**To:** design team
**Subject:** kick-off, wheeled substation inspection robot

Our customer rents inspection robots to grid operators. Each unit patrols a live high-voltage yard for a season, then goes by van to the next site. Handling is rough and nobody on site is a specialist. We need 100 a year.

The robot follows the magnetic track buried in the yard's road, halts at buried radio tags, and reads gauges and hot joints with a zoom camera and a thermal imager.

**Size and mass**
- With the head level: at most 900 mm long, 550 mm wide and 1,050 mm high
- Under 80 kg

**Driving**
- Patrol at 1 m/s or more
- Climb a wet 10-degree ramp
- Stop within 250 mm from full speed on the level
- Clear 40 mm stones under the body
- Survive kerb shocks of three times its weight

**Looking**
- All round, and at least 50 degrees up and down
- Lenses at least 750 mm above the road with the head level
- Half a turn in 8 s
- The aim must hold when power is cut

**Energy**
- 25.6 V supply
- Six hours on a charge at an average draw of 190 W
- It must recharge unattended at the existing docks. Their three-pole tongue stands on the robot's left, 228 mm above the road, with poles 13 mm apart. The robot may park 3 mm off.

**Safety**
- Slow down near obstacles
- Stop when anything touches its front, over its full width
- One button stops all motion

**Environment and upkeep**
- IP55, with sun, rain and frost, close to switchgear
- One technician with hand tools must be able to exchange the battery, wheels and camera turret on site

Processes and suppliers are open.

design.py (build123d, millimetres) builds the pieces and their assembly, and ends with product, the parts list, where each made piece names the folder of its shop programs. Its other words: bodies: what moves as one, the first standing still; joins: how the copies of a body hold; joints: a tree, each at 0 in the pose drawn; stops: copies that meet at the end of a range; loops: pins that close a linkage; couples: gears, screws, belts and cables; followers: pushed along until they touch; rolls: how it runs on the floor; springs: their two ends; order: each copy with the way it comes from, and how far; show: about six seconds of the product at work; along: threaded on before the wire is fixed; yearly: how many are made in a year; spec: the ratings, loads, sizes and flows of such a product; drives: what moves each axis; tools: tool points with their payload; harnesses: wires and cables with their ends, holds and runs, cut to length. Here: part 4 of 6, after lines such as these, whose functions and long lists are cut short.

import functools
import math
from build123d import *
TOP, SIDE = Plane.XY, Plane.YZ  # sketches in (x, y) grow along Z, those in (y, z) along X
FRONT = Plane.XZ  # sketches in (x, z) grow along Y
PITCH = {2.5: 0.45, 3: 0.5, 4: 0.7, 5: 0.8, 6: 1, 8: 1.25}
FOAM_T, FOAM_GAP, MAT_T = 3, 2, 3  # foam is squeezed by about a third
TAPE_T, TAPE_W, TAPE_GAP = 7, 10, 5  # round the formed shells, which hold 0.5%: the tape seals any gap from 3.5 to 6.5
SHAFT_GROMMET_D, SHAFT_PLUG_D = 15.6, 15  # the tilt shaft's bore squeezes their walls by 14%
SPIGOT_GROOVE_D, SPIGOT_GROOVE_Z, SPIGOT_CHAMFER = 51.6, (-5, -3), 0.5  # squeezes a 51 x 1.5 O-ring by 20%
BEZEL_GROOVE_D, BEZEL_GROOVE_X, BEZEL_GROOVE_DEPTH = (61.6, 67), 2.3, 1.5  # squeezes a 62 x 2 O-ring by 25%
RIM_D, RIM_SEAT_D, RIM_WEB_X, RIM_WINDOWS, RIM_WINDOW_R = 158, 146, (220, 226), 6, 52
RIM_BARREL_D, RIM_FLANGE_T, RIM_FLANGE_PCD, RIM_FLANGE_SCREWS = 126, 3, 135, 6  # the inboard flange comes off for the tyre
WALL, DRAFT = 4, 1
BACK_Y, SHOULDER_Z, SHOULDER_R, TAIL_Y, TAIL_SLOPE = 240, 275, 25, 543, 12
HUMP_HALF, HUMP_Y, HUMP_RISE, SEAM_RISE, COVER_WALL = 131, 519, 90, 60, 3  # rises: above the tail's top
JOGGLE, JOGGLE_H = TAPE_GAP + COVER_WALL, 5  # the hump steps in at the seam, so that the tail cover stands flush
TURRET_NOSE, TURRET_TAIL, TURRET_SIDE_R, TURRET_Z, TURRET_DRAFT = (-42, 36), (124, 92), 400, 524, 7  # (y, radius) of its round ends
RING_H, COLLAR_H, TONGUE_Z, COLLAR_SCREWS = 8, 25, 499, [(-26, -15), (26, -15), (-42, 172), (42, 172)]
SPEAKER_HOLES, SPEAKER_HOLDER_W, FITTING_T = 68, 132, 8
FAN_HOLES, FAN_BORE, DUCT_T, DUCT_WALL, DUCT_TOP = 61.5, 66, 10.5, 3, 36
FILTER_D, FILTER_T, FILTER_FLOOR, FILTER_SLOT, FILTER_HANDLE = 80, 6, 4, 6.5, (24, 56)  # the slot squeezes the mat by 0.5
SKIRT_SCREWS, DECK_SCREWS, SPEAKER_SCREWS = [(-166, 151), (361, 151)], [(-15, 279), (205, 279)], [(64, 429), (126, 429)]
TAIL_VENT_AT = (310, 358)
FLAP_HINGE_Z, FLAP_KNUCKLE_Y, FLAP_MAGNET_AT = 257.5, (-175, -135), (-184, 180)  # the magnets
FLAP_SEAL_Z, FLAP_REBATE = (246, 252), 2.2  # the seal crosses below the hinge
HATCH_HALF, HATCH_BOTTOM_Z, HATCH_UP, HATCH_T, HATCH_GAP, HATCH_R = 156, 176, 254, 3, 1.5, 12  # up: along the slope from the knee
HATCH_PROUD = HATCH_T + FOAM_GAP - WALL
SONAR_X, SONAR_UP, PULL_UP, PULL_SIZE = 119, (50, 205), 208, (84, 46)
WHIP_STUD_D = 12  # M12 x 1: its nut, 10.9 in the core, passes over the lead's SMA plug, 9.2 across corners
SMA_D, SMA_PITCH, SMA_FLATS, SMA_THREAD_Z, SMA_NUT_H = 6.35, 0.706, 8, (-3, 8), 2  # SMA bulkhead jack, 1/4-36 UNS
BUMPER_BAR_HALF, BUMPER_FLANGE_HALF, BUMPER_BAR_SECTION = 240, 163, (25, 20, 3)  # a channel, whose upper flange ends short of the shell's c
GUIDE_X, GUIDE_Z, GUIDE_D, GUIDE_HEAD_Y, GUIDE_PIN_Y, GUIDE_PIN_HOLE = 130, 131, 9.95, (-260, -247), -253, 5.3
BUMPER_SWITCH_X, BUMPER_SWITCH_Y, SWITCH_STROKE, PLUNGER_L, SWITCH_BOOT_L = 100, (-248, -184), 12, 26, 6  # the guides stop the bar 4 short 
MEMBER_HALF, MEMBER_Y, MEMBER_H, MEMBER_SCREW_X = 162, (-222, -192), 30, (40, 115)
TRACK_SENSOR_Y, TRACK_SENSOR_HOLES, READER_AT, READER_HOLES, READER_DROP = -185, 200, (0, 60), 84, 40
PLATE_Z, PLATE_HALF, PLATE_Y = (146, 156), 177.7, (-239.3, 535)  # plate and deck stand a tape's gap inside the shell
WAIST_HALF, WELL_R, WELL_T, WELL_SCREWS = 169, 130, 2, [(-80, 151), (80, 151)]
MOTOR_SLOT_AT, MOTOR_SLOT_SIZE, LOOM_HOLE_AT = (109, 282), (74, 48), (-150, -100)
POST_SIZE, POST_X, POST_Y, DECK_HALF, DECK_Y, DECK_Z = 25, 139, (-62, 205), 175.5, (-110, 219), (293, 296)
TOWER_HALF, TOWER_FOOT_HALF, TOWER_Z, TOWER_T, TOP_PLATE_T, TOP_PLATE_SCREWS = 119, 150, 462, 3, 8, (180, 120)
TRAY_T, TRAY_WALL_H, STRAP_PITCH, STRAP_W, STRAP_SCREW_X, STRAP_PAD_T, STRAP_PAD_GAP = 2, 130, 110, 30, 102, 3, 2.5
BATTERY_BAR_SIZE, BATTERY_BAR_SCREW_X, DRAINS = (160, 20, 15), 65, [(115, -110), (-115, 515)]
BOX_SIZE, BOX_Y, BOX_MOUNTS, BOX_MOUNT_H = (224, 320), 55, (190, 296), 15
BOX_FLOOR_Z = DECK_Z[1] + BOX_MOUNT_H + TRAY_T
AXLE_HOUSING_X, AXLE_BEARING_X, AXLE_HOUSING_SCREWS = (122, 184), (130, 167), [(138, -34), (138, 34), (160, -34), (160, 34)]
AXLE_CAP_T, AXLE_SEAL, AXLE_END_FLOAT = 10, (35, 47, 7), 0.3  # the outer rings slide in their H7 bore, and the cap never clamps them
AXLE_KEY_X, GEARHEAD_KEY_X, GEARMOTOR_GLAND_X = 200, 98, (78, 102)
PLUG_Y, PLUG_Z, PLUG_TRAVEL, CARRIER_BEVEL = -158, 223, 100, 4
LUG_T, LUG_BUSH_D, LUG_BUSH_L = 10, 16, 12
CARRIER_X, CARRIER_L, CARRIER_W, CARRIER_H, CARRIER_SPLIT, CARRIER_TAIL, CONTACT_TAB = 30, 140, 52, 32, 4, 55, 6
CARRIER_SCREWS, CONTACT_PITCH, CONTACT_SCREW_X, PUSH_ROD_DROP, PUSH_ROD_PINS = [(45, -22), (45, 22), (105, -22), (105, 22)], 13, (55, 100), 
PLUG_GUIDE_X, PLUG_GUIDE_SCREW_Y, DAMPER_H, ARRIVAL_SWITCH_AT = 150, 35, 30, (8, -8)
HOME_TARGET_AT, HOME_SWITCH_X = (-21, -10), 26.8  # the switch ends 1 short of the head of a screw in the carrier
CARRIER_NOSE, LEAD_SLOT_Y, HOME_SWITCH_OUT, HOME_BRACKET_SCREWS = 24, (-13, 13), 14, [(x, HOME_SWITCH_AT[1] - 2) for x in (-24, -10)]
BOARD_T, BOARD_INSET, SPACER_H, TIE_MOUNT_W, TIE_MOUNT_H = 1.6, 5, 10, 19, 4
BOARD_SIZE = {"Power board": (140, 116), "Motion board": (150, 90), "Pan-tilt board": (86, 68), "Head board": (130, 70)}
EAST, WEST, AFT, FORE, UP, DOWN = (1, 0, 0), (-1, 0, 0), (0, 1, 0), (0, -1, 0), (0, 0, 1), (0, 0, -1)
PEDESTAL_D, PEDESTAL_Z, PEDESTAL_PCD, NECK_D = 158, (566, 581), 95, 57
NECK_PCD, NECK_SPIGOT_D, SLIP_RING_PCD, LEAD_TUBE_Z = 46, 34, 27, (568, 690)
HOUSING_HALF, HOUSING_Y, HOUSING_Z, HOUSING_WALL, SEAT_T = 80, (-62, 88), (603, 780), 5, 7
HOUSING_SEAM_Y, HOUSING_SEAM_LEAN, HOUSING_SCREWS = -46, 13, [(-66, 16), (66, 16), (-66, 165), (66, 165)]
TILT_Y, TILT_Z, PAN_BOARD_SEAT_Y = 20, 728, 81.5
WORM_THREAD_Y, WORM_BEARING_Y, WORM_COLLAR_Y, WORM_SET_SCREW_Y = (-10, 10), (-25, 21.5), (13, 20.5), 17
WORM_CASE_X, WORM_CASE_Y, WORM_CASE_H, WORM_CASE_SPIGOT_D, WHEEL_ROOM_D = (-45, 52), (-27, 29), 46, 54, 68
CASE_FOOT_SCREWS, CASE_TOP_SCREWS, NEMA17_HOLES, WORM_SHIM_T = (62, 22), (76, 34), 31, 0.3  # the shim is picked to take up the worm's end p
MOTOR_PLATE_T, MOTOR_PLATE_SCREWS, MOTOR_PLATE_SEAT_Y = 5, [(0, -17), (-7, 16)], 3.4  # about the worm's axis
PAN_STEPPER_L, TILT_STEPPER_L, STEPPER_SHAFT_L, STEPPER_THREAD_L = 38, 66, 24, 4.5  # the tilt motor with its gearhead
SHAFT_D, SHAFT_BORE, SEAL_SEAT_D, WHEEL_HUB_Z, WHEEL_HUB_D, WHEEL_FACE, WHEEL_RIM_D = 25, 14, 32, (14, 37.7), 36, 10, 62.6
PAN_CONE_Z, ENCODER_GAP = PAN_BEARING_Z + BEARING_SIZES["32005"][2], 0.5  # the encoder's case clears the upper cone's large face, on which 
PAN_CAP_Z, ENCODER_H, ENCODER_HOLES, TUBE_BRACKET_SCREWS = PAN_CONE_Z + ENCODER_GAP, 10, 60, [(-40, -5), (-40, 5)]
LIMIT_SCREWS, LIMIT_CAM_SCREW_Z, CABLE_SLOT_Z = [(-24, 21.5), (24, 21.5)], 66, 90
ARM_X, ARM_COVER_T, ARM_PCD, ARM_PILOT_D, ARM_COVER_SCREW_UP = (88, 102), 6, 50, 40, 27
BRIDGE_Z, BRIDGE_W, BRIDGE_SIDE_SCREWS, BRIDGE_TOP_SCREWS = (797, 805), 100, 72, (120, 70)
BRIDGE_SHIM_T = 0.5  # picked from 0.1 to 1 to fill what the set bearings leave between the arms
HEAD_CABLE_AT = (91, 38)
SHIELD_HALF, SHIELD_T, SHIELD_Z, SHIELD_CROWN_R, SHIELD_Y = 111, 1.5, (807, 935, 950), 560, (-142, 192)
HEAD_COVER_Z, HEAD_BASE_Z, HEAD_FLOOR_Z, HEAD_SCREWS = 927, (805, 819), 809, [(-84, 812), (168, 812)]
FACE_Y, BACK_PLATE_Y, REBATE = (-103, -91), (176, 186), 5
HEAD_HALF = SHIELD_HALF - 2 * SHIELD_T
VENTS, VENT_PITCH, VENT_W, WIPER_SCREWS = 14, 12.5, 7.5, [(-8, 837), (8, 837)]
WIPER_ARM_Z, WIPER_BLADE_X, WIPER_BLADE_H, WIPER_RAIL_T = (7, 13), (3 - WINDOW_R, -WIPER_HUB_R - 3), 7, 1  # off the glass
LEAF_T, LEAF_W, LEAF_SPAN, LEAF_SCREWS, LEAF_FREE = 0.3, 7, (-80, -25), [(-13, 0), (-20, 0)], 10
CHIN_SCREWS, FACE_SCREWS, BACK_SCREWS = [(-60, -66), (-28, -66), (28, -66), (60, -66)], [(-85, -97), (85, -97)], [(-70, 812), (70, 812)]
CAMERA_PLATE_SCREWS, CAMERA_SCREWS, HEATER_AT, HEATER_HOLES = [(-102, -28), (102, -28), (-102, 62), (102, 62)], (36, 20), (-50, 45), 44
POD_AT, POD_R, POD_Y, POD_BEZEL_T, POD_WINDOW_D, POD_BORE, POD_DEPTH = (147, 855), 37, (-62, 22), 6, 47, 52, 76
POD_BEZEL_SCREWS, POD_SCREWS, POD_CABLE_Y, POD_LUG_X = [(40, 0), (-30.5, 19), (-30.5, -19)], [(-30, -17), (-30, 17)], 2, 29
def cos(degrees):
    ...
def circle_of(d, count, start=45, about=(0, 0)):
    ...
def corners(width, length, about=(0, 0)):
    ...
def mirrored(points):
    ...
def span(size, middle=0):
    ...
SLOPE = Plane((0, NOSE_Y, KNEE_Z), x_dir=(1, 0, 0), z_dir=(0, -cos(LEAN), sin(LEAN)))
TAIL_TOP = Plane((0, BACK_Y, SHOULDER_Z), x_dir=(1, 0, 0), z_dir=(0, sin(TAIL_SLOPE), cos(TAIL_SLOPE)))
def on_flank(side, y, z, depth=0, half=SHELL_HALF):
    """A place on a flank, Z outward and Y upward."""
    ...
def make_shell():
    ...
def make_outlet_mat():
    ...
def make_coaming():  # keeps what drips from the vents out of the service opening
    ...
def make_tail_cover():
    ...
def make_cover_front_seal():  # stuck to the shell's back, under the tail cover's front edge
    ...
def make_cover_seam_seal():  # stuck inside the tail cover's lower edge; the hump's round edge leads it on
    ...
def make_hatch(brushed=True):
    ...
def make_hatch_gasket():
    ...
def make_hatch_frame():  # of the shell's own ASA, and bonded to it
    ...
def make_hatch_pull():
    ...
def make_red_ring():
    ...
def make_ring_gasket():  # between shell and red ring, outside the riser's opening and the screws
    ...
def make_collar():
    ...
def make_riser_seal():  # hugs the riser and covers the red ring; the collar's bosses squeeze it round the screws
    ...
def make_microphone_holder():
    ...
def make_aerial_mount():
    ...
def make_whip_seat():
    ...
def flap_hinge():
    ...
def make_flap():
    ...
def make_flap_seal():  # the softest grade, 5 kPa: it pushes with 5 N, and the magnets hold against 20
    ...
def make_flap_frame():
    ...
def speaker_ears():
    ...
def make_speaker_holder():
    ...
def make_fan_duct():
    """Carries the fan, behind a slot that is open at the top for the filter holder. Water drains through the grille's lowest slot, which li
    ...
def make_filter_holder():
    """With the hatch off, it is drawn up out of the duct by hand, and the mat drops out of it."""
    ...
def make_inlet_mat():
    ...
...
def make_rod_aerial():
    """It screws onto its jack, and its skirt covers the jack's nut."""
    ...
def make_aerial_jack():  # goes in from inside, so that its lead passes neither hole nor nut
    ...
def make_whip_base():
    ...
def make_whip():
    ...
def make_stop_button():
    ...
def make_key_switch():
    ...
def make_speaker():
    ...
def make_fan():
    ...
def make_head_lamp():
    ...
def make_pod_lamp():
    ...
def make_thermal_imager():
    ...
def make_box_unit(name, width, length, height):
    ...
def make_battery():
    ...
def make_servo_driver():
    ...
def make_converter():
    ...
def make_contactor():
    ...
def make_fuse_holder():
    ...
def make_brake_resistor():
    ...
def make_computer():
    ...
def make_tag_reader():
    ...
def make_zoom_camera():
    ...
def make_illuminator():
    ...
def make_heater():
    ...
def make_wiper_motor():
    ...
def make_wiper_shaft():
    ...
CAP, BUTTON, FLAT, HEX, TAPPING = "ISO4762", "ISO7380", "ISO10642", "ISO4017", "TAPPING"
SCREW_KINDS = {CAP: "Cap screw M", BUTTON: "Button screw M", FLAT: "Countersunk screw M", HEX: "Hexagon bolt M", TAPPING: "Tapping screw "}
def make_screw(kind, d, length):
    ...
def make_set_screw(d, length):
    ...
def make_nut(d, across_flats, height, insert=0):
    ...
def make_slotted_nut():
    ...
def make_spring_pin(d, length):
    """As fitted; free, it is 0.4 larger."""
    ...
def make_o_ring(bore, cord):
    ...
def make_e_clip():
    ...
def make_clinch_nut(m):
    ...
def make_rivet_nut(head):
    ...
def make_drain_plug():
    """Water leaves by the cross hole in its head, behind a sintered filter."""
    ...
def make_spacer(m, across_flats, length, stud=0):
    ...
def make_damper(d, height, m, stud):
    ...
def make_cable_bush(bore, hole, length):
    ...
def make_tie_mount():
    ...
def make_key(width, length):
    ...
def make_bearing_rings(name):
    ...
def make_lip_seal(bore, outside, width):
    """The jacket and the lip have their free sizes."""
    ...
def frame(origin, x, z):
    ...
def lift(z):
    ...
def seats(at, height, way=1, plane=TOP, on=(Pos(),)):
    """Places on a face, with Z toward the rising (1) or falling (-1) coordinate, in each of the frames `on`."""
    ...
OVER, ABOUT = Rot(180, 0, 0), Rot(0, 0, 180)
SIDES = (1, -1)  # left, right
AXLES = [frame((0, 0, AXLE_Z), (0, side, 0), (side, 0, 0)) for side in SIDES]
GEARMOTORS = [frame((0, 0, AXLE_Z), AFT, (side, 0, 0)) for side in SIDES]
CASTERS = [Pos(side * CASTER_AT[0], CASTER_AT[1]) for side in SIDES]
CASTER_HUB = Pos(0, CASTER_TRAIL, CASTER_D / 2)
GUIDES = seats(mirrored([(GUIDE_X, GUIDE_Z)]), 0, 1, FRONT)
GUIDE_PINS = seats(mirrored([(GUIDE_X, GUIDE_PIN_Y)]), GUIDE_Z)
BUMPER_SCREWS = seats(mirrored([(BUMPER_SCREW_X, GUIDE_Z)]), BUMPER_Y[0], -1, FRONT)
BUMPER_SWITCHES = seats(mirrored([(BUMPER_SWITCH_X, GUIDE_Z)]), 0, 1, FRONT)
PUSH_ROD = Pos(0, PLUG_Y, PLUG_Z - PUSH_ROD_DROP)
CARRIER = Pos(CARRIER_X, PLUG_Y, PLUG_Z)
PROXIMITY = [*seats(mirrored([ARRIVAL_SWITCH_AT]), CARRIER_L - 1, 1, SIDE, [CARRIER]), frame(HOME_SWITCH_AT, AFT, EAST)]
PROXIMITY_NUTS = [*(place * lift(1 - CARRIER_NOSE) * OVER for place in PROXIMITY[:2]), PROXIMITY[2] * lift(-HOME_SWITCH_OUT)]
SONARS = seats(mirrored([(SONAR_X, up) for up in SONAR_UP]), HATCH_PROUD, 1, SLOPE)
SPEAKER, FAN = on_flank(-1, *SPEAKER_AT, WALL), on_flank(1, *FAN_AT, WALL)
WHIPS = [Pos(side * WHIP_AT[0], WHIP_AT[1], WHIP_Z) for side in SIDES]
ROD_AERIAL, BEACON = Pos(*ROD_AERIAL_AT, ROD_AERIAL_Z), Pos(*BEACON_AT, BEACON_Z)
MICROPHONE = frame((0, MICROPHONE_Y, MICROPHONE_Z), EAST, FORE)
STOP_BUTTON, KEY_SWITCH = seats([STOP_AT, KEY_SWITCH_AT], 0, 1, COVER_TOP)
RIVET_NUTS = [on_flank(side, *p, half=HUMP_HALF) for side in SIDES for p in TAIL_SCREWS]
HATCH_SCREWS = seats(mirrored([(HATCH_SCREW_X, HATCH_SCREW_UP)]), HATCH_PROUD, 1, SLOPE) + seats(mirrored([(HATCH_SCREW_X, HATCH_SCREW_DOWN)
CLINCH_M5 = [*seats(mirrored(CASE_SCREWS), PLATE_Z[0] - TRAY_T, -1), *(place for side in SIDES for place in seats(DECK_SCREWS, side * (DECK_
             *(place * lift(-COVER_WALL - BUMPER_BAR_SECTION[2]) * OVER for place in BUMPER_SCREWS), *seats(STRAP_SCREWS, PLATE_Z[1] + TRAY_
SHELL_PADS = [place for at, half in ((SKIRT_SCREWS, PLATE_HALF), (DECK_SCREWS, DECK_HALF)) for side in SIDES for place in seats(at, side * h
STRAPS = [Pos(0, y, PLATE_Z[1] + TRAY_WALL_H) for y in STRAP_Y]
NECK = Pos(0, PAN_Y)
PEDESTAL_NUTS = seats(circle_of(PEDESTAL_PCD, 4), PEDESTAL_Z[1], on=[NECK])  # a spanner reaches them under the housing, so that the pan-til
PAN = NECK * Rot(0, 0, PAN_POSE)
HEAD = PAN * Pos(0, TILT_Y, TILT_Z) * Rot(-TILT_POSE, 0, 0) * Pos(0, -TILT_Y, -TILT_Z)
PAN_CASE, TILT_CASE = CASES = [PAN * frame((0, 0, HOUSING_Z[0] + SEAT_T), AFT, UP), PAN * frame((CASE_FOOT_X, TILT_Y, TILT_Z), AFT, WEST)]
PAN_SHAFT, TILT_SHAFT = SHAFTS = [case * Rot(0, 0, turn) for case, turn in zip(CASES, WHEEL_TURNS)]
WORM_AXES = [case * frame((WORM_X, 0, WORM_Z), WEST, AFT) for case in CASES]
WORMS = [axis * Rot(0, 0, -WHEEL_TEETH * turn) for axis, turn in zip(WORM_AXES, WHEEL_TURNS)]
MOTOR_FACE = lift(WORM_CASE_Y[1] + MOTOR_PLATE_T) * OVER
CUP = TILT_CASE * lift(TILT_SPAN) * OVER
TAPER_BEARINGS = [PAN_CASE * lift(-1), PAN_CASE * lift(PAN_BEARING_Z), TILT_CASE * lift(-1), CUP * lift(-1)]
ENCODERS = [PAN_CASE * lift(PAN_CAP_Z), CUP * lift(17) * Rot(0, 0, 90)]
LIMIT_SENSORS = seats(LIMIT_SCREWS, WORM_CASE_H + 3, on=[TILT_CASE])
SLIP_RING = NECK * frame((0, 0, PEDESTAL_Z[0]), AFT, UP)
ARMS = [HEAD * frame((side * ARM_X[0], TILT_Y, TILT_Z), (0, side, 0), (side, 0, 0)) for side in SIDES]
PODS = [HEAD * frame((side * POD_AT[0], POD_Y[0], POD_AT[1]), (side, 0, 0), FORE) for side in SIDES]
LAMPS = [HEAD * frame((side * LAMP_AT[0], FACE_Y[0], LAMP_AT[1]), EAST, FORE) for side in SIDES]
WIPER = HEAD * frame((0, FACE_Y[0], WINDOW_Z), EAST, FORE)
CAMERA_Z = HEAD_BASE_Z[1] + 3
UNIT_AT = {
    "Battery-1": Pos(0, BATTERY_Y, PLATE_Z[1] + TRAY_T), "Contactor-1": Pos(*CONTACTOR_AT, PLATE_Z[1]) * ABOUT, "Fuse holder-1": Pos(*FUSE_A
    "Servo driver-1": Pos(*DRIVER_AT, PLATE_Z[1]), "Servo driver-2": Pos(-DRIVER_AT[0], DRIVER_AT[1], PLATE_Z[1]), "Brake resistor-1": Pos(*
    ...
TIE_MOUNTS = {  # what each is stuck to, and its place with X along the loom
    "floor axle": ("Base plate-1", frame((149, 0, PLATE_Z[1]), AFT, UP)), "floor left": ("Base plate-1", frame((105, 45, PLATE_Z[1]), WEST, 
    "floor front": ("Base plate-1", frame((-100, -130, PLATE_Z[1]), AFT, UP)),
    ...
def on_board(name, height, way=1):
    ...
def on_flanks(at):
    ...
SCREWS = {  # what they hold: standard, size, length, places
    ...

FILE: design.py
    "tray units": (BUTTON, 4, 8, seats(TRAY_UNIT_SCREWS, BOX_FLOOR_Z - TRAY_T, -1)),
    "receiver": (BUTTON, 4, 8, seats(RECEIVER_SCREWS, DECK_Z[0], -1)),
    "bridge radio": (BUTTON, 4, 8, seats(RADIO_SCREWS, TOWER_HALF + TOWER_T, 1, SIDE)),
    "power units": (CAP, 4, 10, seats(POWER_UNIT_SCREWS, PLATE_Z[1] + 3)),
    "power board": (CAP, 3, 6, on_board("Power board", BOARD_T)),
    "motion board": (CAP, 3, 6, on_board("Motion board", BOARD_T)),
    "motion spacers": (CAP, 3, 6, on_board("Motion board", -SPACER_H - TRAY_T, -1)),
    "push rod support": (FLAT, 6, 20, seats([(PUSH_ROD_PINS[0], PLUG_Y)], PLATE_Z[0] + 0.1, -1)),
    "push rod": (CAP, 6, 25, seats([(PUSH_ROD_PINS[0], 0)], LUG_BUSH_L / 2, on=[PUSH_ROD])),
    "plug guide": (CAP, 6, 80, seats(DAMPERS, 2 * PLUG_Z - PLATE_Z[1] - DAMPER_H)),
    "contacts": (BUTTON, 3, 8, seats([(x, y) for x in CONTACT_SCREW_X for y in CONTACT_Y], CARRIER_SPLIT, -1, on=[CARRIER])),
    "carrier": (FLAT, 3, 20, seats(CARRIER_SCREWS, CARRIER_H / 2 - 0.1, on=[CARRIER])),
    "home target": (BUTTON, 4, 8, seats([HOME_TARGET_AT], 0, -1, SIDE, [CARRIER])),
    "home bracket": (CAP, 4, 10, seats(HOME_BRACKET_SCREWS, PLATE_Z[1] + 3)),
    "skirt": (BUTTON, 5, 20, on_flanks(SKIRT_SCREWS)),
    "flanks": (BUTTON, 5, 16, on_flanks(DECK_SCREWS)),
    "speaker holder": (BUTTON, 4, 10, seats(speaker_ears(), WALL, on=[SPEAKER])),
    "speaker": (TAPPING, 2.9, 9.5, seats(corners(SPEAKER_HOLES, SPEAKER_HOLES), -FITTING_T - 3, -1, on=[SPEAKER])),
    "fan": (BUTTON, 3, 20, seats(corners(FAN_HOLES, FAN_HOLES), -DUCT_T - 16, -1, on=[FAN])),
    "collar": (TAPPING, 4.2, 22, seats(COLLAR_SCREWS, TURRET_Z - WALL, -1)),
    "tail cover": (BUTTON, 5, 16, [place * lift(JOGGLE) for place in RIVET_NUTS]),
    "hatch": (BUTTON, 5, 12, HATCH_SCREWS),
    "bumper": (BUTTON, 5, 12, BUMPER_SCREWS),
    "pan shaft": (CAP, 5, 25, seats(circle_of(NECK_PCD, 4), PEDESTAL_Z[0], -1, on=[NECK])),
    "slip ring": (CAP, 3, 8, seats(circle_of(SLIP_RING_PCD, 3, 0), -3, -1, on=[SLIP_RING])),
    "cases": (FLAT, 4, 12, seats(corners(*CASE_FOOT_SCREWS), 0.1 - SEAT_T, -1, on=[*CASES, CUP])),
    "steppers": (FLAT, 3, 8, seats(STEPPER_SCREWS, WORM_CASE_Y[1] + 0.1, -1, on=WORM_AXES)),
    "motor plates": (CAP, 4, 30, seats(MOTOR_PLATE_SCREWS, MOTOR_PLATE_SEAT_Y, -1, on=WORM_AXES)),
    "pan cap": (CAP, 4, 16, seats(corners(*CASE_TOP_SCREWS), PAN_CAP_Z, on=[PAN_CASE])),
    "limit plate": (CAP, 4, 10, seats(corners(*CASE_TOP_SCREWS), WORM_CASE_H + 3, on=[TILT_CASE])),
    "limit sensors": (BUTTON, 3, 12, [place * lift(7.5) for place in LIMIT_SENSORS]),
    "encoders": (CAP, 3, 8, seats([(0, y) for y in span(ENCODER_HOLES)], 3, on=ENCODERS)),
    "tube bracket": (CAP, 3, 8, seats(TUBE_BRACKET_SCREWS, PAN_CAP_Z + 1.5, on=[PAN_CASE])),
    "pan-tilt board": (CAP, 3, 6, on_board("Pan-tilt board", BOARD_T)),
    "pan-tilt spacers": (FLAT, 3, 10, [PAN * place for place in PAN_BOARD_SCREWS]),
    "pan cover": (CAP, 4, 16, seats(HOUSING_SCREWS, 9, 1, SEAM, [PAN])),
    "arms": (CAP, 4, 16, seats(circle_of(ARM_PCD, 4), ARM_T - 5, on=ARMS)),
    "bridge": (CAP, 4, 25, seats(mirrored([(BRIDGE_SIDE_SCREWS / 2, BRIDGE_SCREW_Z - TILT_Z)]), ARM_T, on=ARMS)),
    "arm covers": (BUTTON, 4, 16, seats([(0, ARM_COVER_SCREW_UP)], ARM_T + ARM_COVER_T, on=ARMS)),
    "head base": (BUTTON, 5, 12, seats(corners(*BRIDGE_TOP_SCREWS, (0, TILT_Y)), HEAD_FLOOR_Z, on=[HEAD])),
    "chin": (BUTTON, 4, 12, seats(CHIN_SCREWS + FACE_SCREWS, BRIDGE_Z[0] + 3, -1, on=[HEAD])),
    "wiper motor": (CAP, 3, 8, seats(WIPER_SCREWS, FACE_Y[1] + 3, 1, FRONT, [HEAD])),
    "wiper spring": (BUTTON, 3, 6, seats(LEAF_SCREWS, WIPER_ARM_Z[1] + LEAF_T, on=[WIPER])),
    "cameras": (CAP, 3, 8, seats(camera_screws(), HEAD_BASE_Z[1], -1, on=[HEAD])),
    "heater": (CAP, 3, 6, seats(heater_screws(), CAMERA_Z + 3, on=[HEAD])),
    "camera plate": (CAP, 3, 8, seats(CAMERA_PLATE_SCREWS, CAMERA_Z, on=[HEAD])),
    "head board": (CAP, 3, 8, on_board("Head board", BOARD_T)),
    "pod bezels": (BUTTON, 3, 12, seats(POD_BEZEL_SCREWS, POD_BEZEL_T, on=PODS)),
    "pods": (BUTTON, 4, 10, seats([(up, POD_Y[0] - y) for y, up in POD_SCREWS], HEAD_HALF - POD_AT[0], -1, SIDE, PODS)),
    "hood": (BUTTON, 4, 10, [place for side in SIDES for place in seats(HEAD_SCREWS, side * SHIELD_HALF, side, SIDE, [HEAD])]),
    "back plate": (BUTTON, 4, 16, seats(BACK_SCREWS, BACK_PLATE_Y[1], 1, FRONT, [HEAD])),
}


def screws(*size):
    screw = make_screw(*size)
    return [place * screw for *kind, places in SCREWS.values() if tuple(kind) == size for place in places]


def copies(places, piece, local=Pos()):
    return [place * local * piece for place in places]


if __name__ == "__main__":
    axle_inner, axle_outer = make_bearing_rings("6204")
    worm_inner, worm_outer = make_bearing_rings("6900")
    taper_cone, taper_cup = make_bearing_rings("32005")
    axle_bearings = [axle * lift(x) for axle in AXLES for x in AXLE_BEARING_X]
    worm_bearings = [axis * lift(y) for axis in WORM_AXES for y in WORM_BEARING_Y]
    assembly = Compound(children=[
        make_base_plate(),  # Base plate-1
        *copies(seats(POSTS, PLATE_Z[1]), make_deck_post()),  # Deck post
        *copies(AXLES, make_wheel_well()),  # Wheel well
        *copies(AXLES, make_well_seal()),  # Well seal
        *copies([frame((u * PLATE_HALF, v * WELL_R, sum(PLATE_Z) / 2), (u, 0, 0), (0, 0, u * v)) for u in SIDES for v in SIDES], make_corner_seal()),  # Corner seal
        make_skirt_seal(span(400), (-300, FRONT_PAD_Y[0])),  # Nose seal-1
        make_skirt_seal(span(400), (REAR_PAD_Y[1], 600)),  # Stern seal-1
        *copies([Pos(), Pos(-2 * PLATE_HALF - TAPE_T, 0)], make_skirt_seal((0, 200), (-FRONT_PAD_Y[1], REAR_PAD_Y[0]))),  # Flank seal
        *copies(SHELL_PADS, make_shell_pad()),  # Shell pad
        *copies(seats(mirrored([MOTOR_SLOT_AT]), PLATE_Z[0]), make_cable_membrane()),  # Cable membrane
        Pos(*LOOM_HOLE_AT, PLATE_Z[1]) * make_cable_bush(10, 20, 12),  # Floor bush-1
        make_deck(),  # Deck-1
        make_tower(),  # Tower-1
        NECK * lift(TOWER_Z) * make_top_plate(),  # Top plate-1
        NECK * lift(RISER_Z[0]) * make_riser(),  # Riser-1
        lift(PLATE_Z[1]) * make_battery_tray(),  # Battery tray-1
        *copies(STRAPS, make_battery_strap()),  # Battery strap
        *copies(STRAPS, make_strap_pad()),  # Strap pad
        *copies([Pos(0, y, PLATE_Z[1] + TRAY_T) for y in BATTERY_BAR_Y], make_battery_bar()),  # Battery bar
        *copies(seats(DRAINS, PLATE_Z[0], -1), make_drain_plug()),  # Drain plug
        *copies(seats(MOUNTS, DECK_Z[1]), make_damper(15, BOX_MOUNT_H, 4, 8)),  # Tray mount
        lift(BOX_FLOOR_Z - TRAY_T) * make_electronics_tray(),  # Electronics tray-1

        *copies(AXLES, make_axle_housing()),  # Axle housing
        *copies(AXLES, make_axle_cap()),  # Axle cap
        *copies(AXLES, make_axle()),  # Axle
        *copies(axle_bearings, axle_inner),  # Axle bearing inner
        *copies(axle_bearings, axle_outer),  # Axle bearing outer
        *copies(AXLES, make_lip_seal(*AXLE_SEAL), lift(AXLE_HOUSING_X[1] + AXLE_CAP_T) * OVER),  # Axle seal
        *copies(AXLES, make_key(6, 25), Pos(6.5, 0, AXLE_KEY_X)),  # Wheel key
        *copies(AXLES, make_key(5, 32), Pos(4, 0, GEARHEAD_KEY_X)),  # Gearhead key
        *copies(GEARMOTORS, make_gearmotor()),  # Gearmotor
        *copies(AXLES, make_gearmotor_output()),  # Gearmotor output
        *copies(AXLES, make_wheel_hub()),  # Wheel hub
        *copies(AXLES, make_ring(17, 30, 3), lift(RIM_WEB_X[0])),  # Axle washer
        *copies(AXLES, make_nut(16, 24, 14.8, 4.8), lift(RIM_WEB_X[0] + 3)),  # Axle nut
        *copies(AXLES, make_rim()),  # Rim
        *copies(AXLES, make_rim_flange(), lift(RIM_SEAT_X[0] - RIM_FLANGE_T)),  # Rim flange
        *copies(AXLES, make_tyre()),  # Tyre
        *copies(CASTERS, make_caster_plate(), lift(PLATE_Z[0])),  # Caster plate
        *copies(CASTERS, make_caster_fork()),  # Caster fork
        *copies([caster * CASTER_HUB * Rot(0, side * 90, 0) for caster in CASTERS for side in SIDES], make_caster_cap(), lift(29)),  # Caster cap
        *copies(CASTERS, make_caster_wheel(), CASTER_HUB * Rot(0, 90, 0)),  # Caster wheel

        Pos(0, sum(MEMBER_Y) / 2, PLATE_Z[0]) * make_cross_member(),  # Cross member-1
        *copies(GUIDES, make_round([(10, -1), (18, -1), (18, 0), (12.04, 0), (12.04, 25), (10, 25)]), lift(MEMBER_Y[0])),  # Guide bush
        *copies(GUIDES, make_bumper_guide()),  # Bumper guide
        *copies(GUIDES, make_bumper_spring(), lift(GUIDE_HEAD_Y[1])),  # Bumper spring
        *copies(GUIDES, make_e_clip(), lift(MEMBER_Y[1])),  # Guide clip
        *copies(GUIDE_PINS, make_spring_pin(5, 24), lift(-12)),  # Guide pin
        lift(GUIDE_Z) * make_bumper_bar(),  # Bumper bar-1
        make_bumper(),  # Bumper-1
        *copies(BUMPER_SWITCHES, make_bumper_switch()),  # Bumper switch
        *copies(BUMPER_SWITCHES, make_round([(0, 0), (6, 0, 2), (6, PLUNGER_L), (0, PLUNGER_L)]), lift(BUMPER_BAR_Y + BUMPER_BAR_SECTION[2])),  # Bumper switch plunger
        *copies(BUMPER_SWITCHES, make_nut(12, 17, 4), lift(MEMBER_Y[1])),  # Bumper switch nut
        make_sensor_case(),  # Sensor case-1
        UNIT_AT["Track sensor-1"] * make_box_unit("Track sensor", TRACK_SENSOR_HOLES + 20, 40, 20),  # Track sensor-1
        *copies(seats(corners(READER_HOLES, READER_HOLES, READER_AT), PLATE_Z[0], -1), make_spacer(4, 7, READER_DROP, 8)),  # Reader spacer
        UNIT_AT["Tag reader-1"] * make_tag_reader(),  # Tag reader-1

        Pos(PUSH_ROD_PINS[0], PLUG_Y, PLATE_Z[1]) * make_push_rod_support(),  # Push rod support-1
        PUSH_ROD * make_push_rod_case(),  # Push rod case-1
        PUSH_ROD * Pos(PUSH_ROD_PINS[0], 0) * make_lug_bush(),  # Lug bush-1
        PUSH_ROD * make_push_rod(),  # Push rod-1
        Pos(PUSH_ROD_PINS[1], PLUG_Y, PLUG_Z - CARRIER_H / 2) * make_spring_pin(5, 20),  # Carrier pin-1
        CARRIER * make_carrier_body(),  # Carrier body-1
        CARRIER * make_carrier_lid(),  # Carrier lid-1
        *copies([CARRIER * Pos(0, y, CARRIER_SPLIT) for y in CONTACT_Y], make_contact()),  # Contact
        *copies(PROXIMITY[:2], make_proximity_switch()),  # Proximity switch
        PROXIMITY[2] * make_proximity_switch(),  # Home switch-1
        *copies(PROXIMITY_NUTS, make_nut(8, 13, 4), Rot(0, 0, 30)),  # Proximity switch nut
        make_home_bracket(),  # Home bracket-1
        *copies(seats(DAMPERS, PLATE_Z[1]), make_damper(20, DAMPER_H, 6, 10)),  # Plug damper
        *copies([Pos(PLUG_GUIDE_X, PLUG_Y, PLUG_Z) * turn for turn in (Pos(), OVER)], make_plug_guide()),  # Plug guide

        UNIT_AT["Battery-1"] * make_battery(),  # Battery-1
        UNIT_AT["Fuse holder-1"] * make_fuse_holder(),  # Fuse holder-1
        UNIT_AT["Contactor-1"] * make_contactor(),  # Contactor-1
        UNIT_AT["Brake resistor-1"] * make_brake_resistor(),  # Brake resistor-1
        *copies([UNIT_AT["Servo driver-1"], UNIT_AT["Servo driver-2"]], make_servo_driver()),  # Servo driver
        UNIT_AT["Converter 12 V-1"] * make_converter(),  # Converter 12 V-1
        UNIT_AT["Converter 5 V-1"] * make_converter(),  # Converter 5 V-1
        *copies(on_board("Power board", -SPACER_H), make_spacer(3, 5.5, SPACER_H, 6)),  # Board stud
        UNIT_AT["Power board-1"] * make_power_board(),  # Power board-1
        *copies(on_board("Motion board", -SPACER_H) + on_board("Pan-tilt board", -SPACER_H), make_spacer(3, 5.5, SPACER_H)),  # Board spacer
        UNIT_AT["Motion board-1"] * make_motion_board(),  # Motion board-1
        UNIT_AT["Computer-1"] * make_computer(),  # Computer-1
        UNIT_AT["Network switch-1"] * make_box_unit("Network switch", 64, 70, 26),  # Network switch-1
        UNIT_AT["Wireless bridge-1"] * make_box_unit("Wireless bridge", 100, 60, 26),  # Wireless bridge-1
        UNIT_AT["Remote receiver-1"] * make_box_unit("Remote receiver", 50, 30, 20),  # Remote receiver-1

        make_shell(),  # Shell-1
        make_tail_cover(),  # Tail cover-1
        make_cover_front_seal(),  # Cover front seal-1
        make_cover_seam_seal(),  # Cover seam seal-1
        *copies([on_flank(side, *TAIL_VENT_AT, MAT_T / 2 - TAPE_GAP, HUMP_HALF) * Rot(0, 90 - 90 * side, 0) for side in SIDES], make_outlet_mat()),  # Outlet mat
        TAIL_TOP.location * lift(HUMP_RISE * cos(TAIL_SLOPE)) * make_coaming(),  # Coaming-1
        *copies(RIVET_NUTS, make_rivet_nut(TAPE_GAP)),  # Rivet nut
        make_hatch_frame(),  # Hatch frame-1
        *copies(HATCH_SCREWS, make_rivet_nut(FOAM_GAP), lift(-HATCH_T - FOAM_GAP)),  # Hatch standoff
        make_hatch_gasket(),  # Hatch gasket-1
        make_hatch(),  # Hatch-1
        SLOPE.location * Pos(0, PULL_UP, HATCH_PROUD) * make_hatch_pull(),  # Hatch pull-1
        *copies(SONARS, make_sonar()),  # Ultrasonic sensor
        *copies(SONARS, make_nut(18, 24, 4), lift(-HATCH_T) * OVER),  # Sensor nut
        make_red_ring(),  # Red ring-1
        lift(TURRET_Z) * make_ring_gasket(),  # Ring gasket-1
        lift(TURRET_Z + RING_H) * make_riser_seal(),  # Riser seal-1
        lift(TURRET_Z + RING_H) * make_collar(),  # Collar-1
        make_microphone_holder(),  # Microphone holder-1
        MICROPHONE * make_microphone(),  # Microphone-1
        BEACON * make_beacon_base(),  # Beacon base-1
        BEACON * make_beacon_dome(),  # Beacon dome-1
        STOP_BUTTON * make_stop_button(),  # Stop button-1
        KEY_SWITCH * make_key_switch(),  # Key switch-1
        *copies([BEACON * lift(-WALL), STOP_BUTTON * lift(-COVER_WALL), KEY_SWITCH * lift(-COVER_WALL)], make_nut(22, 27, 5), OVER),  # Panel nut
        make_aerial_mount(),  # Aerial mount-1
        ROD_AERIAL * make_rod_aerial(),  # Rod aerial-1
        ROD_AERIAL * make_aerial_jack(),  # Aerial jack-1
        ROD_AERIAL * make_nut(SMA_D, SMA_FLATS, SMA_NUT_H),  # Rod aerial nut-1
        *copies(WHIPS, make_whip_seat()),  # Whip seat
        *copies(WHIPS, make_whip_base()),  # Whip base
        *copies(WHIPS, make_whip()),  # Whip
        *copies(WHIPS, make_nut(WHIP_STUD_D, 18, 6), lift(-14) * OVER),  # Whip nut
        make_flap_frame(),  # Flap frame-1
        on_flank(1, 0, 0, WALL + FLAP_REBATE) * make_flap_seal(),  # Flap seal-1
        make_flap(),  # Flap-1
        *copies([on_flank(1, *FLAP_MAGNET_AT, WALL + depth) for depth in (0, 3.3)], make_round([(0, 0), (6, 0, -0.2), (6, 3, -0.2), (0, 3)])),  # Flap magnet
        frame((flap_hinge()[0], sum(FLAP_KNUCKLE_Y) / 2 - 30, FLAP_HINGE_Z), EAST, AFT) * make_round([(0, 0), (3, 0, -0.3), (3, 60, -0.3), (0, 60)]),  # Flap pin-1
        SPEAKER * make_speaker_holder(),  # Speaker holder-1
        *copies(seats(speaker_ears(), 0, on=[SPEAKER]), make_round([(4, -6), (5, -6), (5, 0), (4, 0)])),  # Insert
        SPEAKER * lift(-FITTING_T) * OVER * make_speaker(),  # Speaker-1
        FAN * make_fan_duct(),  # Fan duct-1
        *copies(seats(corners(FAN_HOLES, FAN_HOLES), -DUCT_T, -1, on=[FAN]), make_round([(3, -4), (4, -4), (4, 0), (3, 0)])),  # Fan insert
        FAN * lift(-DUCT_T) * OVER * make_fan(),  # Fan-1
        FAN * lift(-DUCT_T - 16) * make_finger_guard(),  # Finger guard-1
        FAN * lift(-FILTER_SLOT) * make_filter_holder(),  # Filter holder-1
        FAN * lift(FILTER_FLOOR - FILTER_SLOT) * make_inlet_mat(),  # Inlet mat-1
        *copies(CLINCH_M5, make_clinch_nut(5)),  # Clinch nut M5
        *copies(seats(MOUNTS, DECK_Z[0], -1), make_clinch_nut(4)),  # Clinch nut M4

        NECK * lift(PEDESTAL_Z[0]) * make_pedestal(),  # Pedestal-1
        *copies(PEDESTAL_NUTS, make_set_screw(8, 40), lift(9)),  # Pedestal stud
        *copies(PEDESTAL_NUTS, make_nut(8, 13, 6.8)),  # Pedestal nut
        PAN_SHAFT * make_pan_shaft(),  # Pan shaft-1
        SLIP_RING * make_slip_ring(),  # Slip ring-1
        SLIP_RING * make_round([(0, -24), (12, -24), (12, -5), (8, -5), (8, 0), (7.9, 0), (7.9, 10), (0, 10)]),  # Slip ring rotor-1
        PAN * make_lead_tube(),  # Lead tube-1
        PAN_CASE * lift(PAN_CAP_Z) * make_tube_bracket(),  # Tube bracket-1

        PAN * make_pan_housing(),  # Pan housing-1
        PAN * SEAM.location * make_pan_gasket(),  # Pan gasket-1
        PAN * make_pan_cover(),  # Pan cover-1
        UNIT_AT["Pan-tilt board-1"] * make_pan_tilt_board(),  # Pan-tilt board-1
        *copies(CASES, make_worm_case()),  # Worm case
        *copies(WORMS, make_worm()),  # Worm
        *copies(WORMS, make_set_screw(4, 6), frame((8, 0, WORM_SET_SCREW_Y), AFT, EAST)),  # Worm set screw
        *copies(worm_bearings, worm_inner),  # Worm bearing inner
        *copies(worm_bearings, worm_outer),  # Worm bearing outer
        *copies(WORM_AXES, make_ring(16, 21.9, WORM_SHIM_T), lift(WORM_BEARING_Y[0] - WORM_SHIM_T)),  # Worm shim
        *copies(WORM_AXES, make_motor_plate(), MOTOR_FACE),  # Motor plate
        WORM_AXES[0] * MOTOR_FACE * make_stepper(PAN_STEPPER_L),  # Pan stepper-1
        WORMS[0] * MOTOR_FACE * make_stepper_shaft(),  # Pan stepper shaft-1
        WORM_AXES[1] * MOTOR_FACE * make_stepper(TILT_STEPPER_L),  # Tilt stepper-1
        WORMS[1] * MOTOR_FACE * make_stepper_shaft(),  # Tilt stepper shaft-1
        *copies(SHAFTS, make_worm_wheel()),  # Worm wheel
        *copies(SHAFTS, make_key(6, 18), Pos(9, 0, WHEEL_KEY_Z)),  # Worm wheel key
        *copies(TAPER_BEARINGS, taper_cone),  # Taper bearing inner
        *copies(TAPER_BEARINGS, taper_cup),  # Taper bearing outer
        *copies([*CASES, CUP], make_lip_seal(SEAL_SEAT_D, 47, 6), lift(-SEAT_T)),  # Shaft seal
        *copies([*CASES, CUP], make_o_ring(51, 1.5), lift(sum(SPIGOT_GROOVE_Z) / 2)),  # Spigot O-ring
        PAN_CASE * make_pan_cap(),  # Pan cap-1
        CUP * make_bearing_cup(),  # Bearing cup-1
        *copies(ENCODERS, make_encoder()),  # Encoder
        *copies([PAN_CASE * lift(PAN_CONE_Z), ENCODERS[1]], make_ring(SHAFT_D + 0.05, 32, ENCODER_H)),  # Encoder rotor
        *copies([PAN_SHAFT * lift(PAN_THREAD_Z), TILT_SHAFT * lift(TILT_THREAD_Z)], make_slotted_nut()),  # Slotted nut
        TILT_SHAFT * make_tilt_shaft(),  # Tilt shaft-1
        TILT_SHAFT * lift(-4) * make_ring(4, SHAFT_GROMMET_D, 8),  # Shaft grommet-1
        TILT_SHAFT * lift(TILT_SPAN + 16) * make_round([(0, 0), (SHAFT_PLUG_D, 0, -1), (SHAFT_PLUG_D, 8), (8, 8), (8, 3), (0, 3)]),  # Shaft plug-1
        TILT_SHAFT * lift(TILT_SPAN + 1) * make_tilt_hub(),  # Tilt hub-1
        TILT_SHAFT * Pos(9, 0, HUB_KEY_Z) * make_key(6, 12),  # Tilt hub key-1
        TILT_SHAFT * make_limit_cam(),  # Limit cam-1
        TILT_SHAFT * frame((-SHAFT_D / 2 - 6, 0, LIMIT_CAM_SCREW_Z), AFT, WEST) * make_set_screw(5, 6),  # Cam set screw-1
        TILT_CASE * lift(WORM_CASE_H) * make_limit_plate(),  # Limit plate-1
        *copies(LIMIT_SENSORS, make_limit_sensor()),  # Limit sensor

        *copies(ARMS, make_side_arm()),  # Side arm
        *copies(ARMS, make_arm_cover(), lift(ARM_T)),  # Arm cover
        HEAD * Pos(0, TILT_Y, BRIDGE_Z[0]) * make_bridge(),  # Bridge-1
        *copies(ARMS, make_bridge_shim(), Pos(0, BRIDGE_SCREW_Z - TILT_Z, -BRIDGE_SHIM_T)),  # Bridge shim
        HEAD * make_head_base(),  # Head base-1
        HEAD * Pos(*HEAD_CABLE_AT, HEAD_FLOOR_Z) * make_cable_bush(9, 11, 3.8),  # Head bush-1
        HEAD * make_chin(),  # Chin-1
        HEAD * make_face_plate(),  # Face plate-1
        HEAD * make_back_plate(),  # Back plate-1
        *copies([HEAD * Pos(0, y) for y in (FACE_Y[1] - REBATE / 2, BACK_PLATE_Y[0] + REBATE / 2)], make_head_seal()),  # Head seal
        HEAD * lift(HEAD_BASE_Z[1] - FOAM_T) * make_head_base_seal(),  # Head base seal-1
        HEAD * make_head_cover(),  # Head cover-1
        HEAD * make_sun_shield(),  # Sun shield-1
        HEAD * Pos(0, FACE_Y[0] + 3) * make_window_panel(),  # Window panel-1
        HEAD * Pos(0, FACE_Y[0]) * make_window(),  # Window-1
        *copies(LAMPS, make_head_lamp()),  # Head lamp
        HEAD * make_wiper_motor(),  # Wiper motor-1
        WIPER * lift(WIPER_ARM_Z[0]) * make_wiper_shaft(),  # Wiper shaft-1
        WIPER * lift(FACE_Y[0] - FACE_Y[1] + 1) * make_o_ring(6, 1.5),  # Wiper O-ring-1
        WIPER * make_wiper_arm(),  # Wiper arm-1
        WIPER * make_wiper_spring(),  # Wiper spring-1
        WIPER * lift(WIPER_BLADE_H) * make_wiper_rail(),  # Wiper rail-1
        WIPER * frame((7.5, 0, sum(WIPER_ARM_Z) / 2), AFT, EAST) * make_set_screw(3, 5),  # Wiper set screw-1
        WIPER * make_wiper_blade(),  # Wiper blade-1
        HEAD * lift(HEAD_BASE_Z[1]) * make_camera_plate(),  # Camera plate-1
        UNIT_AT["Zoom camera-1"] * make_zoom_camera(),  # Zoom camera-1
        UNIT_AT["Illuminator-1"] * make_illuminator(),  # Illuminator-1
        UNIT_AT["Heater-1"] * make_heater(),  # Heater-1
        UNIT_AT["Head board-1"] * make_head_board(),  # Head board-1
        *copies(PODS, make_pod()),  # Pod
        *copies(PODS, make_pod_bezel()),  # Pod bezel
        *copies(PODS, make_o_ring(62, 2), Pos(BEZEL_GROOVE_X, 0, BEZEL_GROOVE_DEPTH / 2)),  # Bezel O-ring
        PODS[0] * make_thermal_imager(),  # Thermal imager-1
        PODS[0] * lift(0.5) * make_round([(0, 0), (52, 0), (52, 3), (0, 3)]),  # Germanium window-1
        PODS[1] * make_pod_lamp(),  # Spot lamp-1
        PODS[1] * lift(0.5) * make_round([(0, 0), (52, 0), (52, 3), (0, 3)]),  # Lamp window-1
        *copies([place for _, place in TIE_MOUNTS.values()], make_tie_mount()),  # Tie mount

        *screws(BUTTON, 3, 6),  # Button screw M3x6
        *screws(BUTTON, 3, 8),  # Button screw M3x8
        *screws(BUTTON, 3, 12),  # Button screw M3x12
        *screws(BUTTON, 3, 20),  # Button screw M3x20
        *screws(BUTTON, 4, 8),  # Button screw M4x8
        *screws(BUTTON, 4, 10),  # Button screw M4x10
        *screws(BUTTON, 4, 12),  # Button screw M4x12
        *screws(BUTTON, 4, 16),  # Button screw M4x16
        *screws(BUTTON, 5, 12),  # Button screw M5x12
        *screws(BUTTON, 5, 16),  # Button screw M5x16
        *screws(BUTTON, 5, 20),  # Button screw M5x20
        *screws(BUTTON, 6, 16),  # Button screw M6x16
        *screws(CAP, 3, 6),  # Cap screw M3x6
        *screws(CAP, 3, 8),  # Cap screw M3x8
        *screws(CAP, 4, 10),  # Cap screw M4x10
        *screws(CAP, 4, 16),  # Cap screw M4x16
        *screws(CAP, 4, 20),  # Cap screw M4x20
        *screws(CAP, 4, 25),  # Cap screw M4x25
        *screws(CAP, 4, 30),  # Cap screw M4x30
        *screws(CAP, 5, 16),  # Cap screw M5x16
        *screws(CAP, 5, 25),  # Cap screw M5x25
        *screws(CAP, 5, 75),  # Cap screw M5x75
        *screws(CAP, 6, 10),  # Cap screw M6x10
        *screws(CAP, 6, 20),  # Cap screw M6x20
        *screws(CAP, 6, 25),  # Cap screw M6x25
        *screws(CAP, 6, 80),  # Cap screw M6x80
        *screws(CAP, 8, 20),  # Cap screw M8x20
        *screws(CAP, 8, 25),  # Cap screw M8x25
        *screws(FLAT, 3, 8),  # Countersunk screw M3x8
        *screws(FLAT, 3, 10),  # Countersunk screw M3x10
        *screws(FLAT, 3, 20),  # Countersunk screw M3x20
        *screws(FLAT, 4, 12),  # Countersunk screw M4x12
        *screws(FLAT, 6, 20),  # Countersunk screw M6x20
        *screws(HEX, 8, 12),  # Hexagon bolt M8x12
        *screws(TAPPING, 2.9, 9.5),  # Tapping screw 2.9x9.5
        *screws(TAPPING, 4.2, 22),  # Tapping screw 4.2x22
    ])


# ---------------------------------------------------------------- bill of pieces
AL, AL_SHEET, STEEL, STAINLESS = "aluminium 6061-T6", "aluminium 5052-H32", "steel C45", "stainless steel 304"
WHITE, WHITE_PLASTIC, BARE, BLACK = "#f0f0ee paint", "#f0f0ee plastic", "aluminium", "black plastic"
MADE = [  # material, finish, pieces
    ("ASA", WHITE_PLASTIC, ["Shell", "Tail cover", "Bumper", "Hatch frame"]),
    ("PA12", WHITE, ["Collar", "Hatch pull", "Microphone holder", "Aerial mount", "Whip seat", "Flap", "Flap frame", "Pan cover"]),
    ("PA12", "#8e1420 paint", ["Red ring"]),
    ("PA12", BLACK, ["Speaker holder", "Fan duct", "Filter holder"]),
    ("ASA", BLACK, ["Wheel well"]),
    (AL, BARE, ["Base plate", "Deck post", "Top plate", "Axle housing", "Axle cap", "Wheel hub", "Cross member", "Bumper bar", "Push rod support", "Plug guide",
                "Worm case", "Pan cap", "Bearing cup", "Battery bar", "Wiper arm"]),
    (AL, WHITE, ["Rim", "Riser", "Pedestal", "Side arm", "Arm cover", "Bridge", "Head base", "Chin", "Face plate", "Back plate", "Pod", "Pod bezel"]),
    (AL_SHEET, BARE, ["Deck", "Tower", "Battery tray", "Battery strap", "Electronics tray", "Home bracket", "Limit plate", "Camera plate", "Head cover",
                      "Finger guard"]),
    (AL_SHEET, WHITE, ["Sun shield", "Hatch", "Rim flange"]),
    (AL_SHEET, "#c9c9c6 paint", ["Sensor case"]),
    (AL_SHEET, "black paint", ["Window panel"]),
    ("aluminium A356", WHITE, ["Pan housing"]),
    (STEEL, "zinc steel", ["Axle", "Limit cam", "Motor plate"]),
    ("stainless steel 303", "stainless steel", ["Pan shaft", "Tilt shaft", "Tilt hub", "Bumper guide"]),
    (STAINLESS, "stainless steel", ["Bumper spring", "Lead tube", "Tube bracket", "Bridge shim", "Wiper rail"]),
    ("stainless spring steel 301", "stainless steel", ["Wiper spring"]),
    ("copper", "silver", ["Contact"]),
    ("acetal (POM)", BLACK, ["Carrier body", "Carrier lid"]),
    ("rubber EPDM", "black rubber", ["Cable membrane", "Riser seal", "Coaming", "Shell pad"]),
    ("foam", "grey rubber", ["Hatch gasket", "Pan gasket", "Head seal", "Head base seal", "Corner seal", "Flap seal", "Ring gasket"]),  # soft closed-cell EPDM
    ("felt", "black rubber", ["Inlet mat", "Outlet mat"]),  # water-repellent polyester
    ("FR4", "green plastic", list(BOARD_SIZE)),
]


def thread(d, pitch, z0, z1, male=False, at=(0, 0)):
    return {"male": male, "d": d, "pitch": pitch, "from": [*at, z0], "to": [*at, z1]}


def unit(what, finish, grams, *threads, material=None):
    return {"bought": what, "finish": finish, "grams": grams, **({"threads": list(threads)} if threads else {}), **({"material": material} if material else {})}


def screw_name(kind, d, length):
    return f"{SCREW_KINDS[kind]}{d}x{length}"


GEARMOTOR = "servo gearmotor 24 V 200 W 3000 rpm, right-angle hollow-shaft gearbox 30:1, 1000-line encoder, spring-applied brake"
CASTER = "swivel castor 112 x 32 with top plate, double ball race, fork ending 14 below the wheel's axle"
ACTUATOR = "electric push rod actuator 24 V 150 N 10 mm/s, stroke 100, with end switches"
PAN_MOTOR, TILT_MOTOR = "stepper motor NEMA 17, 0.45 N m, 1.2 A", "stepper motor NEMA 17, 0.45 N m, 1.7 A, with planetary gearhead 4:1"
STEPPER_THREADS = [thread(3, PITCH[3], 0, -STEPPER_THREAD_L, at=p) for p in STEPPER_SCREWS]
RING_ENCODER = "absolute ring encoder 17 bit, bore 25, RS-485, 5 V"
SLIP, TAPER = "capsule slip ring, 3 x 5 A, 2 signals and 100 Mbit/s Ethernet on screened pairs", "tapered roller bearing 32005, 25 x 47 x 15"
PLUNGER = "plunger limit switch M12, IP67 with potted PUR lead, normally closed, opens at 1.5 of 12 mm, 24 V 2 A"
SIGNAL_LAMP, WHIP = "LED dome beacon 24 V 1 W", "whip aerial 2.4 GHz with bulkhead base"
BOUGHT = {
    "Gearmotor": unit(GEARMOTOR, "dark grey paint", 2700), "Gearmotor output": unit(GEARMOTOR, "steel", 190),
    "Tyre": unit("foam-filled rubber tyre 9 x 2.5 inch, block tread", "black rubber", 1250, material="rubber"),
    "Caster plate": unit(CASTER, "zinc steel", 340), "Caster fork": unit(CASTER, "#1c3f8f plastic", 260),
    "Caster cap": unit(CASTER, "#3a9fd8 plastic", 1), "Caster wheel": unit(CASTER, "black rubber", 300),
    "Axle bearing inner": {"bought": "BEARING 6204"}, "Axle bearing outer": {"bought": "BEARING 6204"},
    "Worm bearing inner": {"bought": "BEARING 6900"}, "Worm bearing outer": {"bought": "BEARING 6900"},
    "Taper bearing inner": unit(TAPER, "steel", 45), "Taper bearing outer": unit(TAPER, "steel", 70),
    "Axle seal": unit("radial lip seal 35 x 47 x 7 NBR", "black rubber", 10, material="rubber NBR"),
    "Shaft seal": unit("radial lip seal 32 x 47 x 6 NBR", "black rubber", 10, material="rubber NBR"),
    "Spigot O-ring": {"bought": "ORING 51x1.5", "material": "rubber NBR"}, "Bezel O-ring": {"bought": "ORING 62x2", "material": "rubber EPDM"},
    "Wiper O-ring": {"bought": "ORING 6x1.5", "material": "rubber EPDM"},
    "Shaft grommet": unit("cable sealing insert, bore 4, for a 14 hole", "black rubber", 2, material="rubber EPDM"),
    "Shaft plug": unit("blanking plug for a 14 hole", "black rubber", 1, material="rubber EPDM"),
    **{name: unit(f"self-adhesive soft EPDM foam tape {TAPE_T} x {TAPE_W}", finish, grams, material="foam") for name, finish, grams in (
        ("Nose seal", "black rubber", 4), ("Flank seal", "black rubber", 2), ("Stern seal", "black rubber", 6), ("Cover front seal", "grey rubber", 4), ("Cover seam seal", "grey rubber", 7),
        ("Well seal", "black rubber", 3))},
    "Worm shim": unit("shim ring DIN 988, 16 x 22 x 0.3", "steel", 0.4, material="steel"), "Flap magnet": {"bought": "MAGNET 6x3"},
    "Wheel key": unit("parallel key DIN 6885 A 6 x 6 x 25", "steel", 7), "Gearhead key": unit("parallel key DIN 6885 A 5 x 5 x 32", "steel", 6),
    "Worm wheel key": unit("parallel key DIN 6885 A 6 x 6 x 18", "steel", 5), "Tilt hub key": unit("parallel key DIN 6885 A 6 x 6 x 12", "steel", 3),
    "Axle nut": {"bought": "ISO10511 M16x1.5"}, "Axle washer": {"bought": "ISO7089 M16"}, "Whip nut": {"bought": f"ISO4035 M{WHIP_STUD_D}x1"},
    "Clinch nut M4": {"bought": "CLINCH M4"}, "Clinch nut M5": {"bought": "CLINCH M5"}, "Insert": {"bought": "INSERT M4x6"}, "Fan insert": {"bought": "INSERT M3x4"},
    "Guide clip": {"bought": "DIN6799 8"},
    "Carrier pin": unit("slotted spring pin ISO 8752, 5 x 20", "stainless steel", 2, material="stainless spring steel 301"), "Flap pin": {"bought": "ISO2338 3x60"},
    "Guide pin": unit("slotted spring pin ISO 8752, 5 x 24", "stainless steel", 2, material="stainless spring steel 301"),
    "Worm set screw": {"bought": "ISO4026 M4x6"}, "Cam set screw": {"bought": "ISO4026 M5x6"}, "Wiper set screw": {"bought": "ISO4026 M3x5"},
    "Pedestal stud": {"bought": "ISO4026 M8x40", "finish": "stainless steel"}, "Pedestal nut": {"bought": "ISO4032 M8", "finish": "stainless steel"},
    "Slotted nut": unit("bearing nut KM5, M25 x 1.5", "steel", 28, thread(25, 1.5, 0, 7)),
    "Sensor nut": unit("back nut M18 x 1", BLACK, 2, thread(18, 1, 0, 4)), "Panel nut": unit("back nut M22 x 1", BLACK, 2, thread(22, 1, 0, 5)),
    "Bumper switch nut": unit("lock nut M12 x 1", "stainless steel", 4, thread(12, 1, 0, 4)), "Proximity switch nut": {"bought": "ISO4035 M8x1"},
    "Rivet nut": unit("blind rivet nut M5 with a spacer head of 5, for walls of 2 to 5", "zinc steel", 4, thread(5, 0.8, TAPE_GAP, -10), material="steel"),
    "Hatch standoff": unit("blind rivet nut M5 with a spacer head of 2", "zinc steel", 3, thread(5, 0.8, FOAM_GAP, -10), material="steel"),
    "Drain plug": unit("breather drain plug M12 x 1.5, IP66", "brass", 14, thread(12, 1.5, 0, -9, True), material="brass"),
    "Reader spacer": unit("hexagon spacer M4 x 40, male-female", "brass", 13, thread(4, 0.7, 0, -8, True), thread(4, 0.7, READER_DROP, READER_DROP - 10)),
    "Board stud": unit("hexagon spacer M3 x 10, male-female", "brass", 2, thread(3, 0.5, 0, -6, True), thread(3, 0.5, SPACER_H, 2)),
    "Board spacer": unit("hexagon spacer M3 x 10, female-female", "brass", 2, thread(3, 0.5, SPACER_H, 0)),
    "Tray mount": unit("rubber mount 15 x 15, M4 male-female", "black rubber", 8, thread(4, 0.7, 0, -8, True), thread(4, 0.7, BOX_MOUNT_H, BOX_MOUNT_H - 7)),
    "Plug damper": unit("rubber mount 20 x 30, 40 Shore A, M6 male-female", "black rubber", 24, thread(6, 1, 0, -10, True), thread(6, 1, DAMPER_H, DAMPER_H - 9)),
    "Strap pad": unit("self-adhesive rubber strip 25 x 3, 150 long", "black rubber", 13, material="rubber EPDM"),
    "Guide bush": unit("flanged plain bush 10 x 12 x 25, sintered bronze", "bronze", 8, material="sintered bronze"),
    "Bumper switch": unit(PLUNGER, "stainless steel", 35, thread(12, 1, *BUMPER_SWITCH_Y, True)), "Bumper switch plunger": unit(PLUNGER, "stainless steel", 5),
    "Track sensor": unit("magnetic track sensor, 16 points, reads a buried ferrite bar from up to 80 mm, RS-485, 12 V 1 W", BLACK, 320),
    "Tag reader": unit("RFID tag reader, RS-485, 12 V 2 W", BLACK, 260),
    "Push rod case": unit(ACTUATOR, "aluminium", 720), "Push rod": unit(ACTUATOR, "stainless steel", 110),
    "Lug bush": unit("bonded bush 6 x 16 x 12, two steel sleeves with an elastomer between", "zinc steel", 9, material="steel"),
    "Proximity switch": unit("capacitive proximity switch M8, two-wire, 10 to 30 V, range 4", "stainless steel", 12, thread(8, 1, 0, -30, True)),
    "Home switch": unit("inductive proximity switch M8, two-wire, 10 to 30 V, range 4", "stainless steel", 12, thread(8, 1, 0, -30, True)),
    "Battery": unit("LiFePO4 battery 25.6 V 50 Ah with handle, protection board, thermistor, charge gauge on isolated RS-485, and 100 W heater that the charger feeds first below 5 C",
                    "#27496d plastic", 13100),
    "Fuse holder": unit("MIDI fuse 23 A 32 V in its holder, M5 studs", BLACK, 60), "Contactor": unit("DC contactor 50 A, coil 24 V 3 W, M5 studs", BLACK, 220),
    "Servo driver": unit("servo driver 20 to 36 V, 12 A, 25 A for 2 s, RS-485, with brake output and 24 V enable, quick-stop and forward-limit inputs", "dark grey paint", 380),
    "Brake resistor": unit("aluminium-housed brake resistor 3.3 ohm, for 150 W on a heat sink, with thermal cut-out and leads", "aluminium", 175),
    "Converter 12 V": unit("isolated DC-DC converter 24 V to 12 V 60 W", "aluminium", 130), "Converter 5 V": unit("isolated DC-DC converter 24 V to 5 V 10 W", "aluminium", 120),
    "Computer": unit("fanless industrial computer 12 V 20 W", "dark grey paint", 1100), "Network switch": unit("Ethernet switch, 3 ports, 12 V 2 W", "#2d5f9a paint", 170),
    "Wireless bridge": unit("wireless bridge 2.4 GHz, 12 V 6 W", "light grey paint", 240),
    "Remote receiver": unit("remote-control receiver 433 MHz, RS-485, 12 V 0.5 W", BLACK, 45),
    "Ultrasonic sensor": unit("ultrasonic sensor M18 with angled head, beam 30 degrees, range 2.5 m, 5 V 0.1 W", WHITE_PLASTIC, 22, thread(18, 1, 0, -24, True)),
    "Microphone": unit("weatherproof electret microphone 5 V", BLACK, 25),
    "Beacon base": unit(SIGNAL_LAMP, BLACK, 35, thread(22, 1, 0, -26, True)), "Beacon dome": unit(SIGNAL_LAMP, "#a9dba0 plastic", 25),
    "Stop button": unit("emergency stop button 22 mm, latching, two normally closed contacts, 24 V 5 A", "red plastic", 45, thread(22, 1, 0, -14, True)),
    "Key switch": unit("key switch 22 mm, 30 V 16 A", "chrome", 55, thread(22, 1, 0, -14, True)),
    "Rod aerial": unit("rod aerial 433 MHz, 50 ohm, with SMA plug", BLACK, 22, thread(SMA_D, SMA_PITCH, SMA_NUT_H + 0.5, SMA_THREAD_Z[1])),
    "Aerial jack": unit("sealed SMA bulkhead jack on an RG178 lead", "brass", 4, thread(SMA_D, SMA_PITCH, *SMA_THREAD_Z, True)),
    "Rod aerial nut": unit("SMA panel nut 1/4-36 UNS", "brass", 0.4, thread(SMA_D, SMA_PITCH, 0, SMA_NUT_H), material="brass"),
    "Whip base": unit(WHIP, "stainless steel", 70, thread(WHIP_STUD_D, 1, 0, -22, True)), "Whip": unit(WHIP, BLACK, 35),
    "Speaker": unit("weatherproof speaker 8 ohm 3 W", BLACK, 210), "Fan": unit("fan 70 x 15, 24 V 2 W, IP55", BLACK, 50),
    "Slip ring": unit(SLIP, BLACK, 30), "Slip ring rotor": unit(SLIP, BLACK, 8),
    "Worm": unit("ground worm shaft, module 1, one start, pitch diameter 16, hardened, with finished journals and motor bore", "steel", 60,
                 {"male": False, "d": 4, "pitch": PITCH[4], "from": [8, 0, WORM_SET_SCREW_Y], "to": [2, 0, WORM_SET_SCREW_Y]}, material="alloy steel 42CrMo4"),
    "Worm wheel": unit("throated worm wheel, module 1, 60 teeth, centres 38, bore 25 with keyway", "bronze", 265, material="phosphor bronze"),
    "Pan stepper": unit(PAN_MOTOR, "dark grey paint", 275, *STEPPER_THREADS), "Pan stepper shaft": unit(PAN_MOTOR, "steel", 10),
    "Tilt stepper": unit(TILT_MOTOR, "dark grey paint", 520, *STEPPER_THREADS), "Tilt stepper shaft": unit(TILT_MOTOR, "steel", 10),
    "Encoder": unit(RING_ENCODER, BLACK, 30), "Encoder rotor": unit(RING_ENCODER, "steel", 24),
    "Limit sensor": unit("inductive limit sensor, flat, two-wire, 10 to 30 V, range 2.5", "orange plastic", 6),
    "Window": unit("coated toughened glass 3 mm, grey, cut to shape", "#101214 plastic", 100, material="glass"),
    "Germanium window": unit("germanium window 52 x 3, coated for 8 to 14 um", "#15161a plastic", 34, material="glass"),
    "Lamp window": unit("toughened glass disc 52 x 3", "clear", 16, material="glass"),
    "Head lamp": unit("infrared LED lamp 24 V 2 W with dark lens", "#1b1b1e plastic", 40), "Spot lamp": unit("LED spot lamp 24 V 5 W with reflector", "chrome", 90),
    "Thermal imager": unit("radiometric thermal imager core 384 x 288 with lens, video and UART, 5 V 2 W", "dark grey paint", 140),
    "Zoom camera": unit("network zoom camera 30 x with second video input, 12 V 6 W", "dark grey paint", 380),
    "Illuminator": unit("infrared zoom illuminator 24 V 6 W", "dark grey paint", 210), "Heater": unit("PTC fan heater 24 V 10 W with thermostat and thermal fuse", BLACK, 45),
    "Wiper motor": unit("geared servo motor 20 mm, 5 V, 1 N m", "steel", 55), "Wiper shaft": unit("geared servo motor 20 mm, 5 V, 1 N m", "stainless steel", 8),
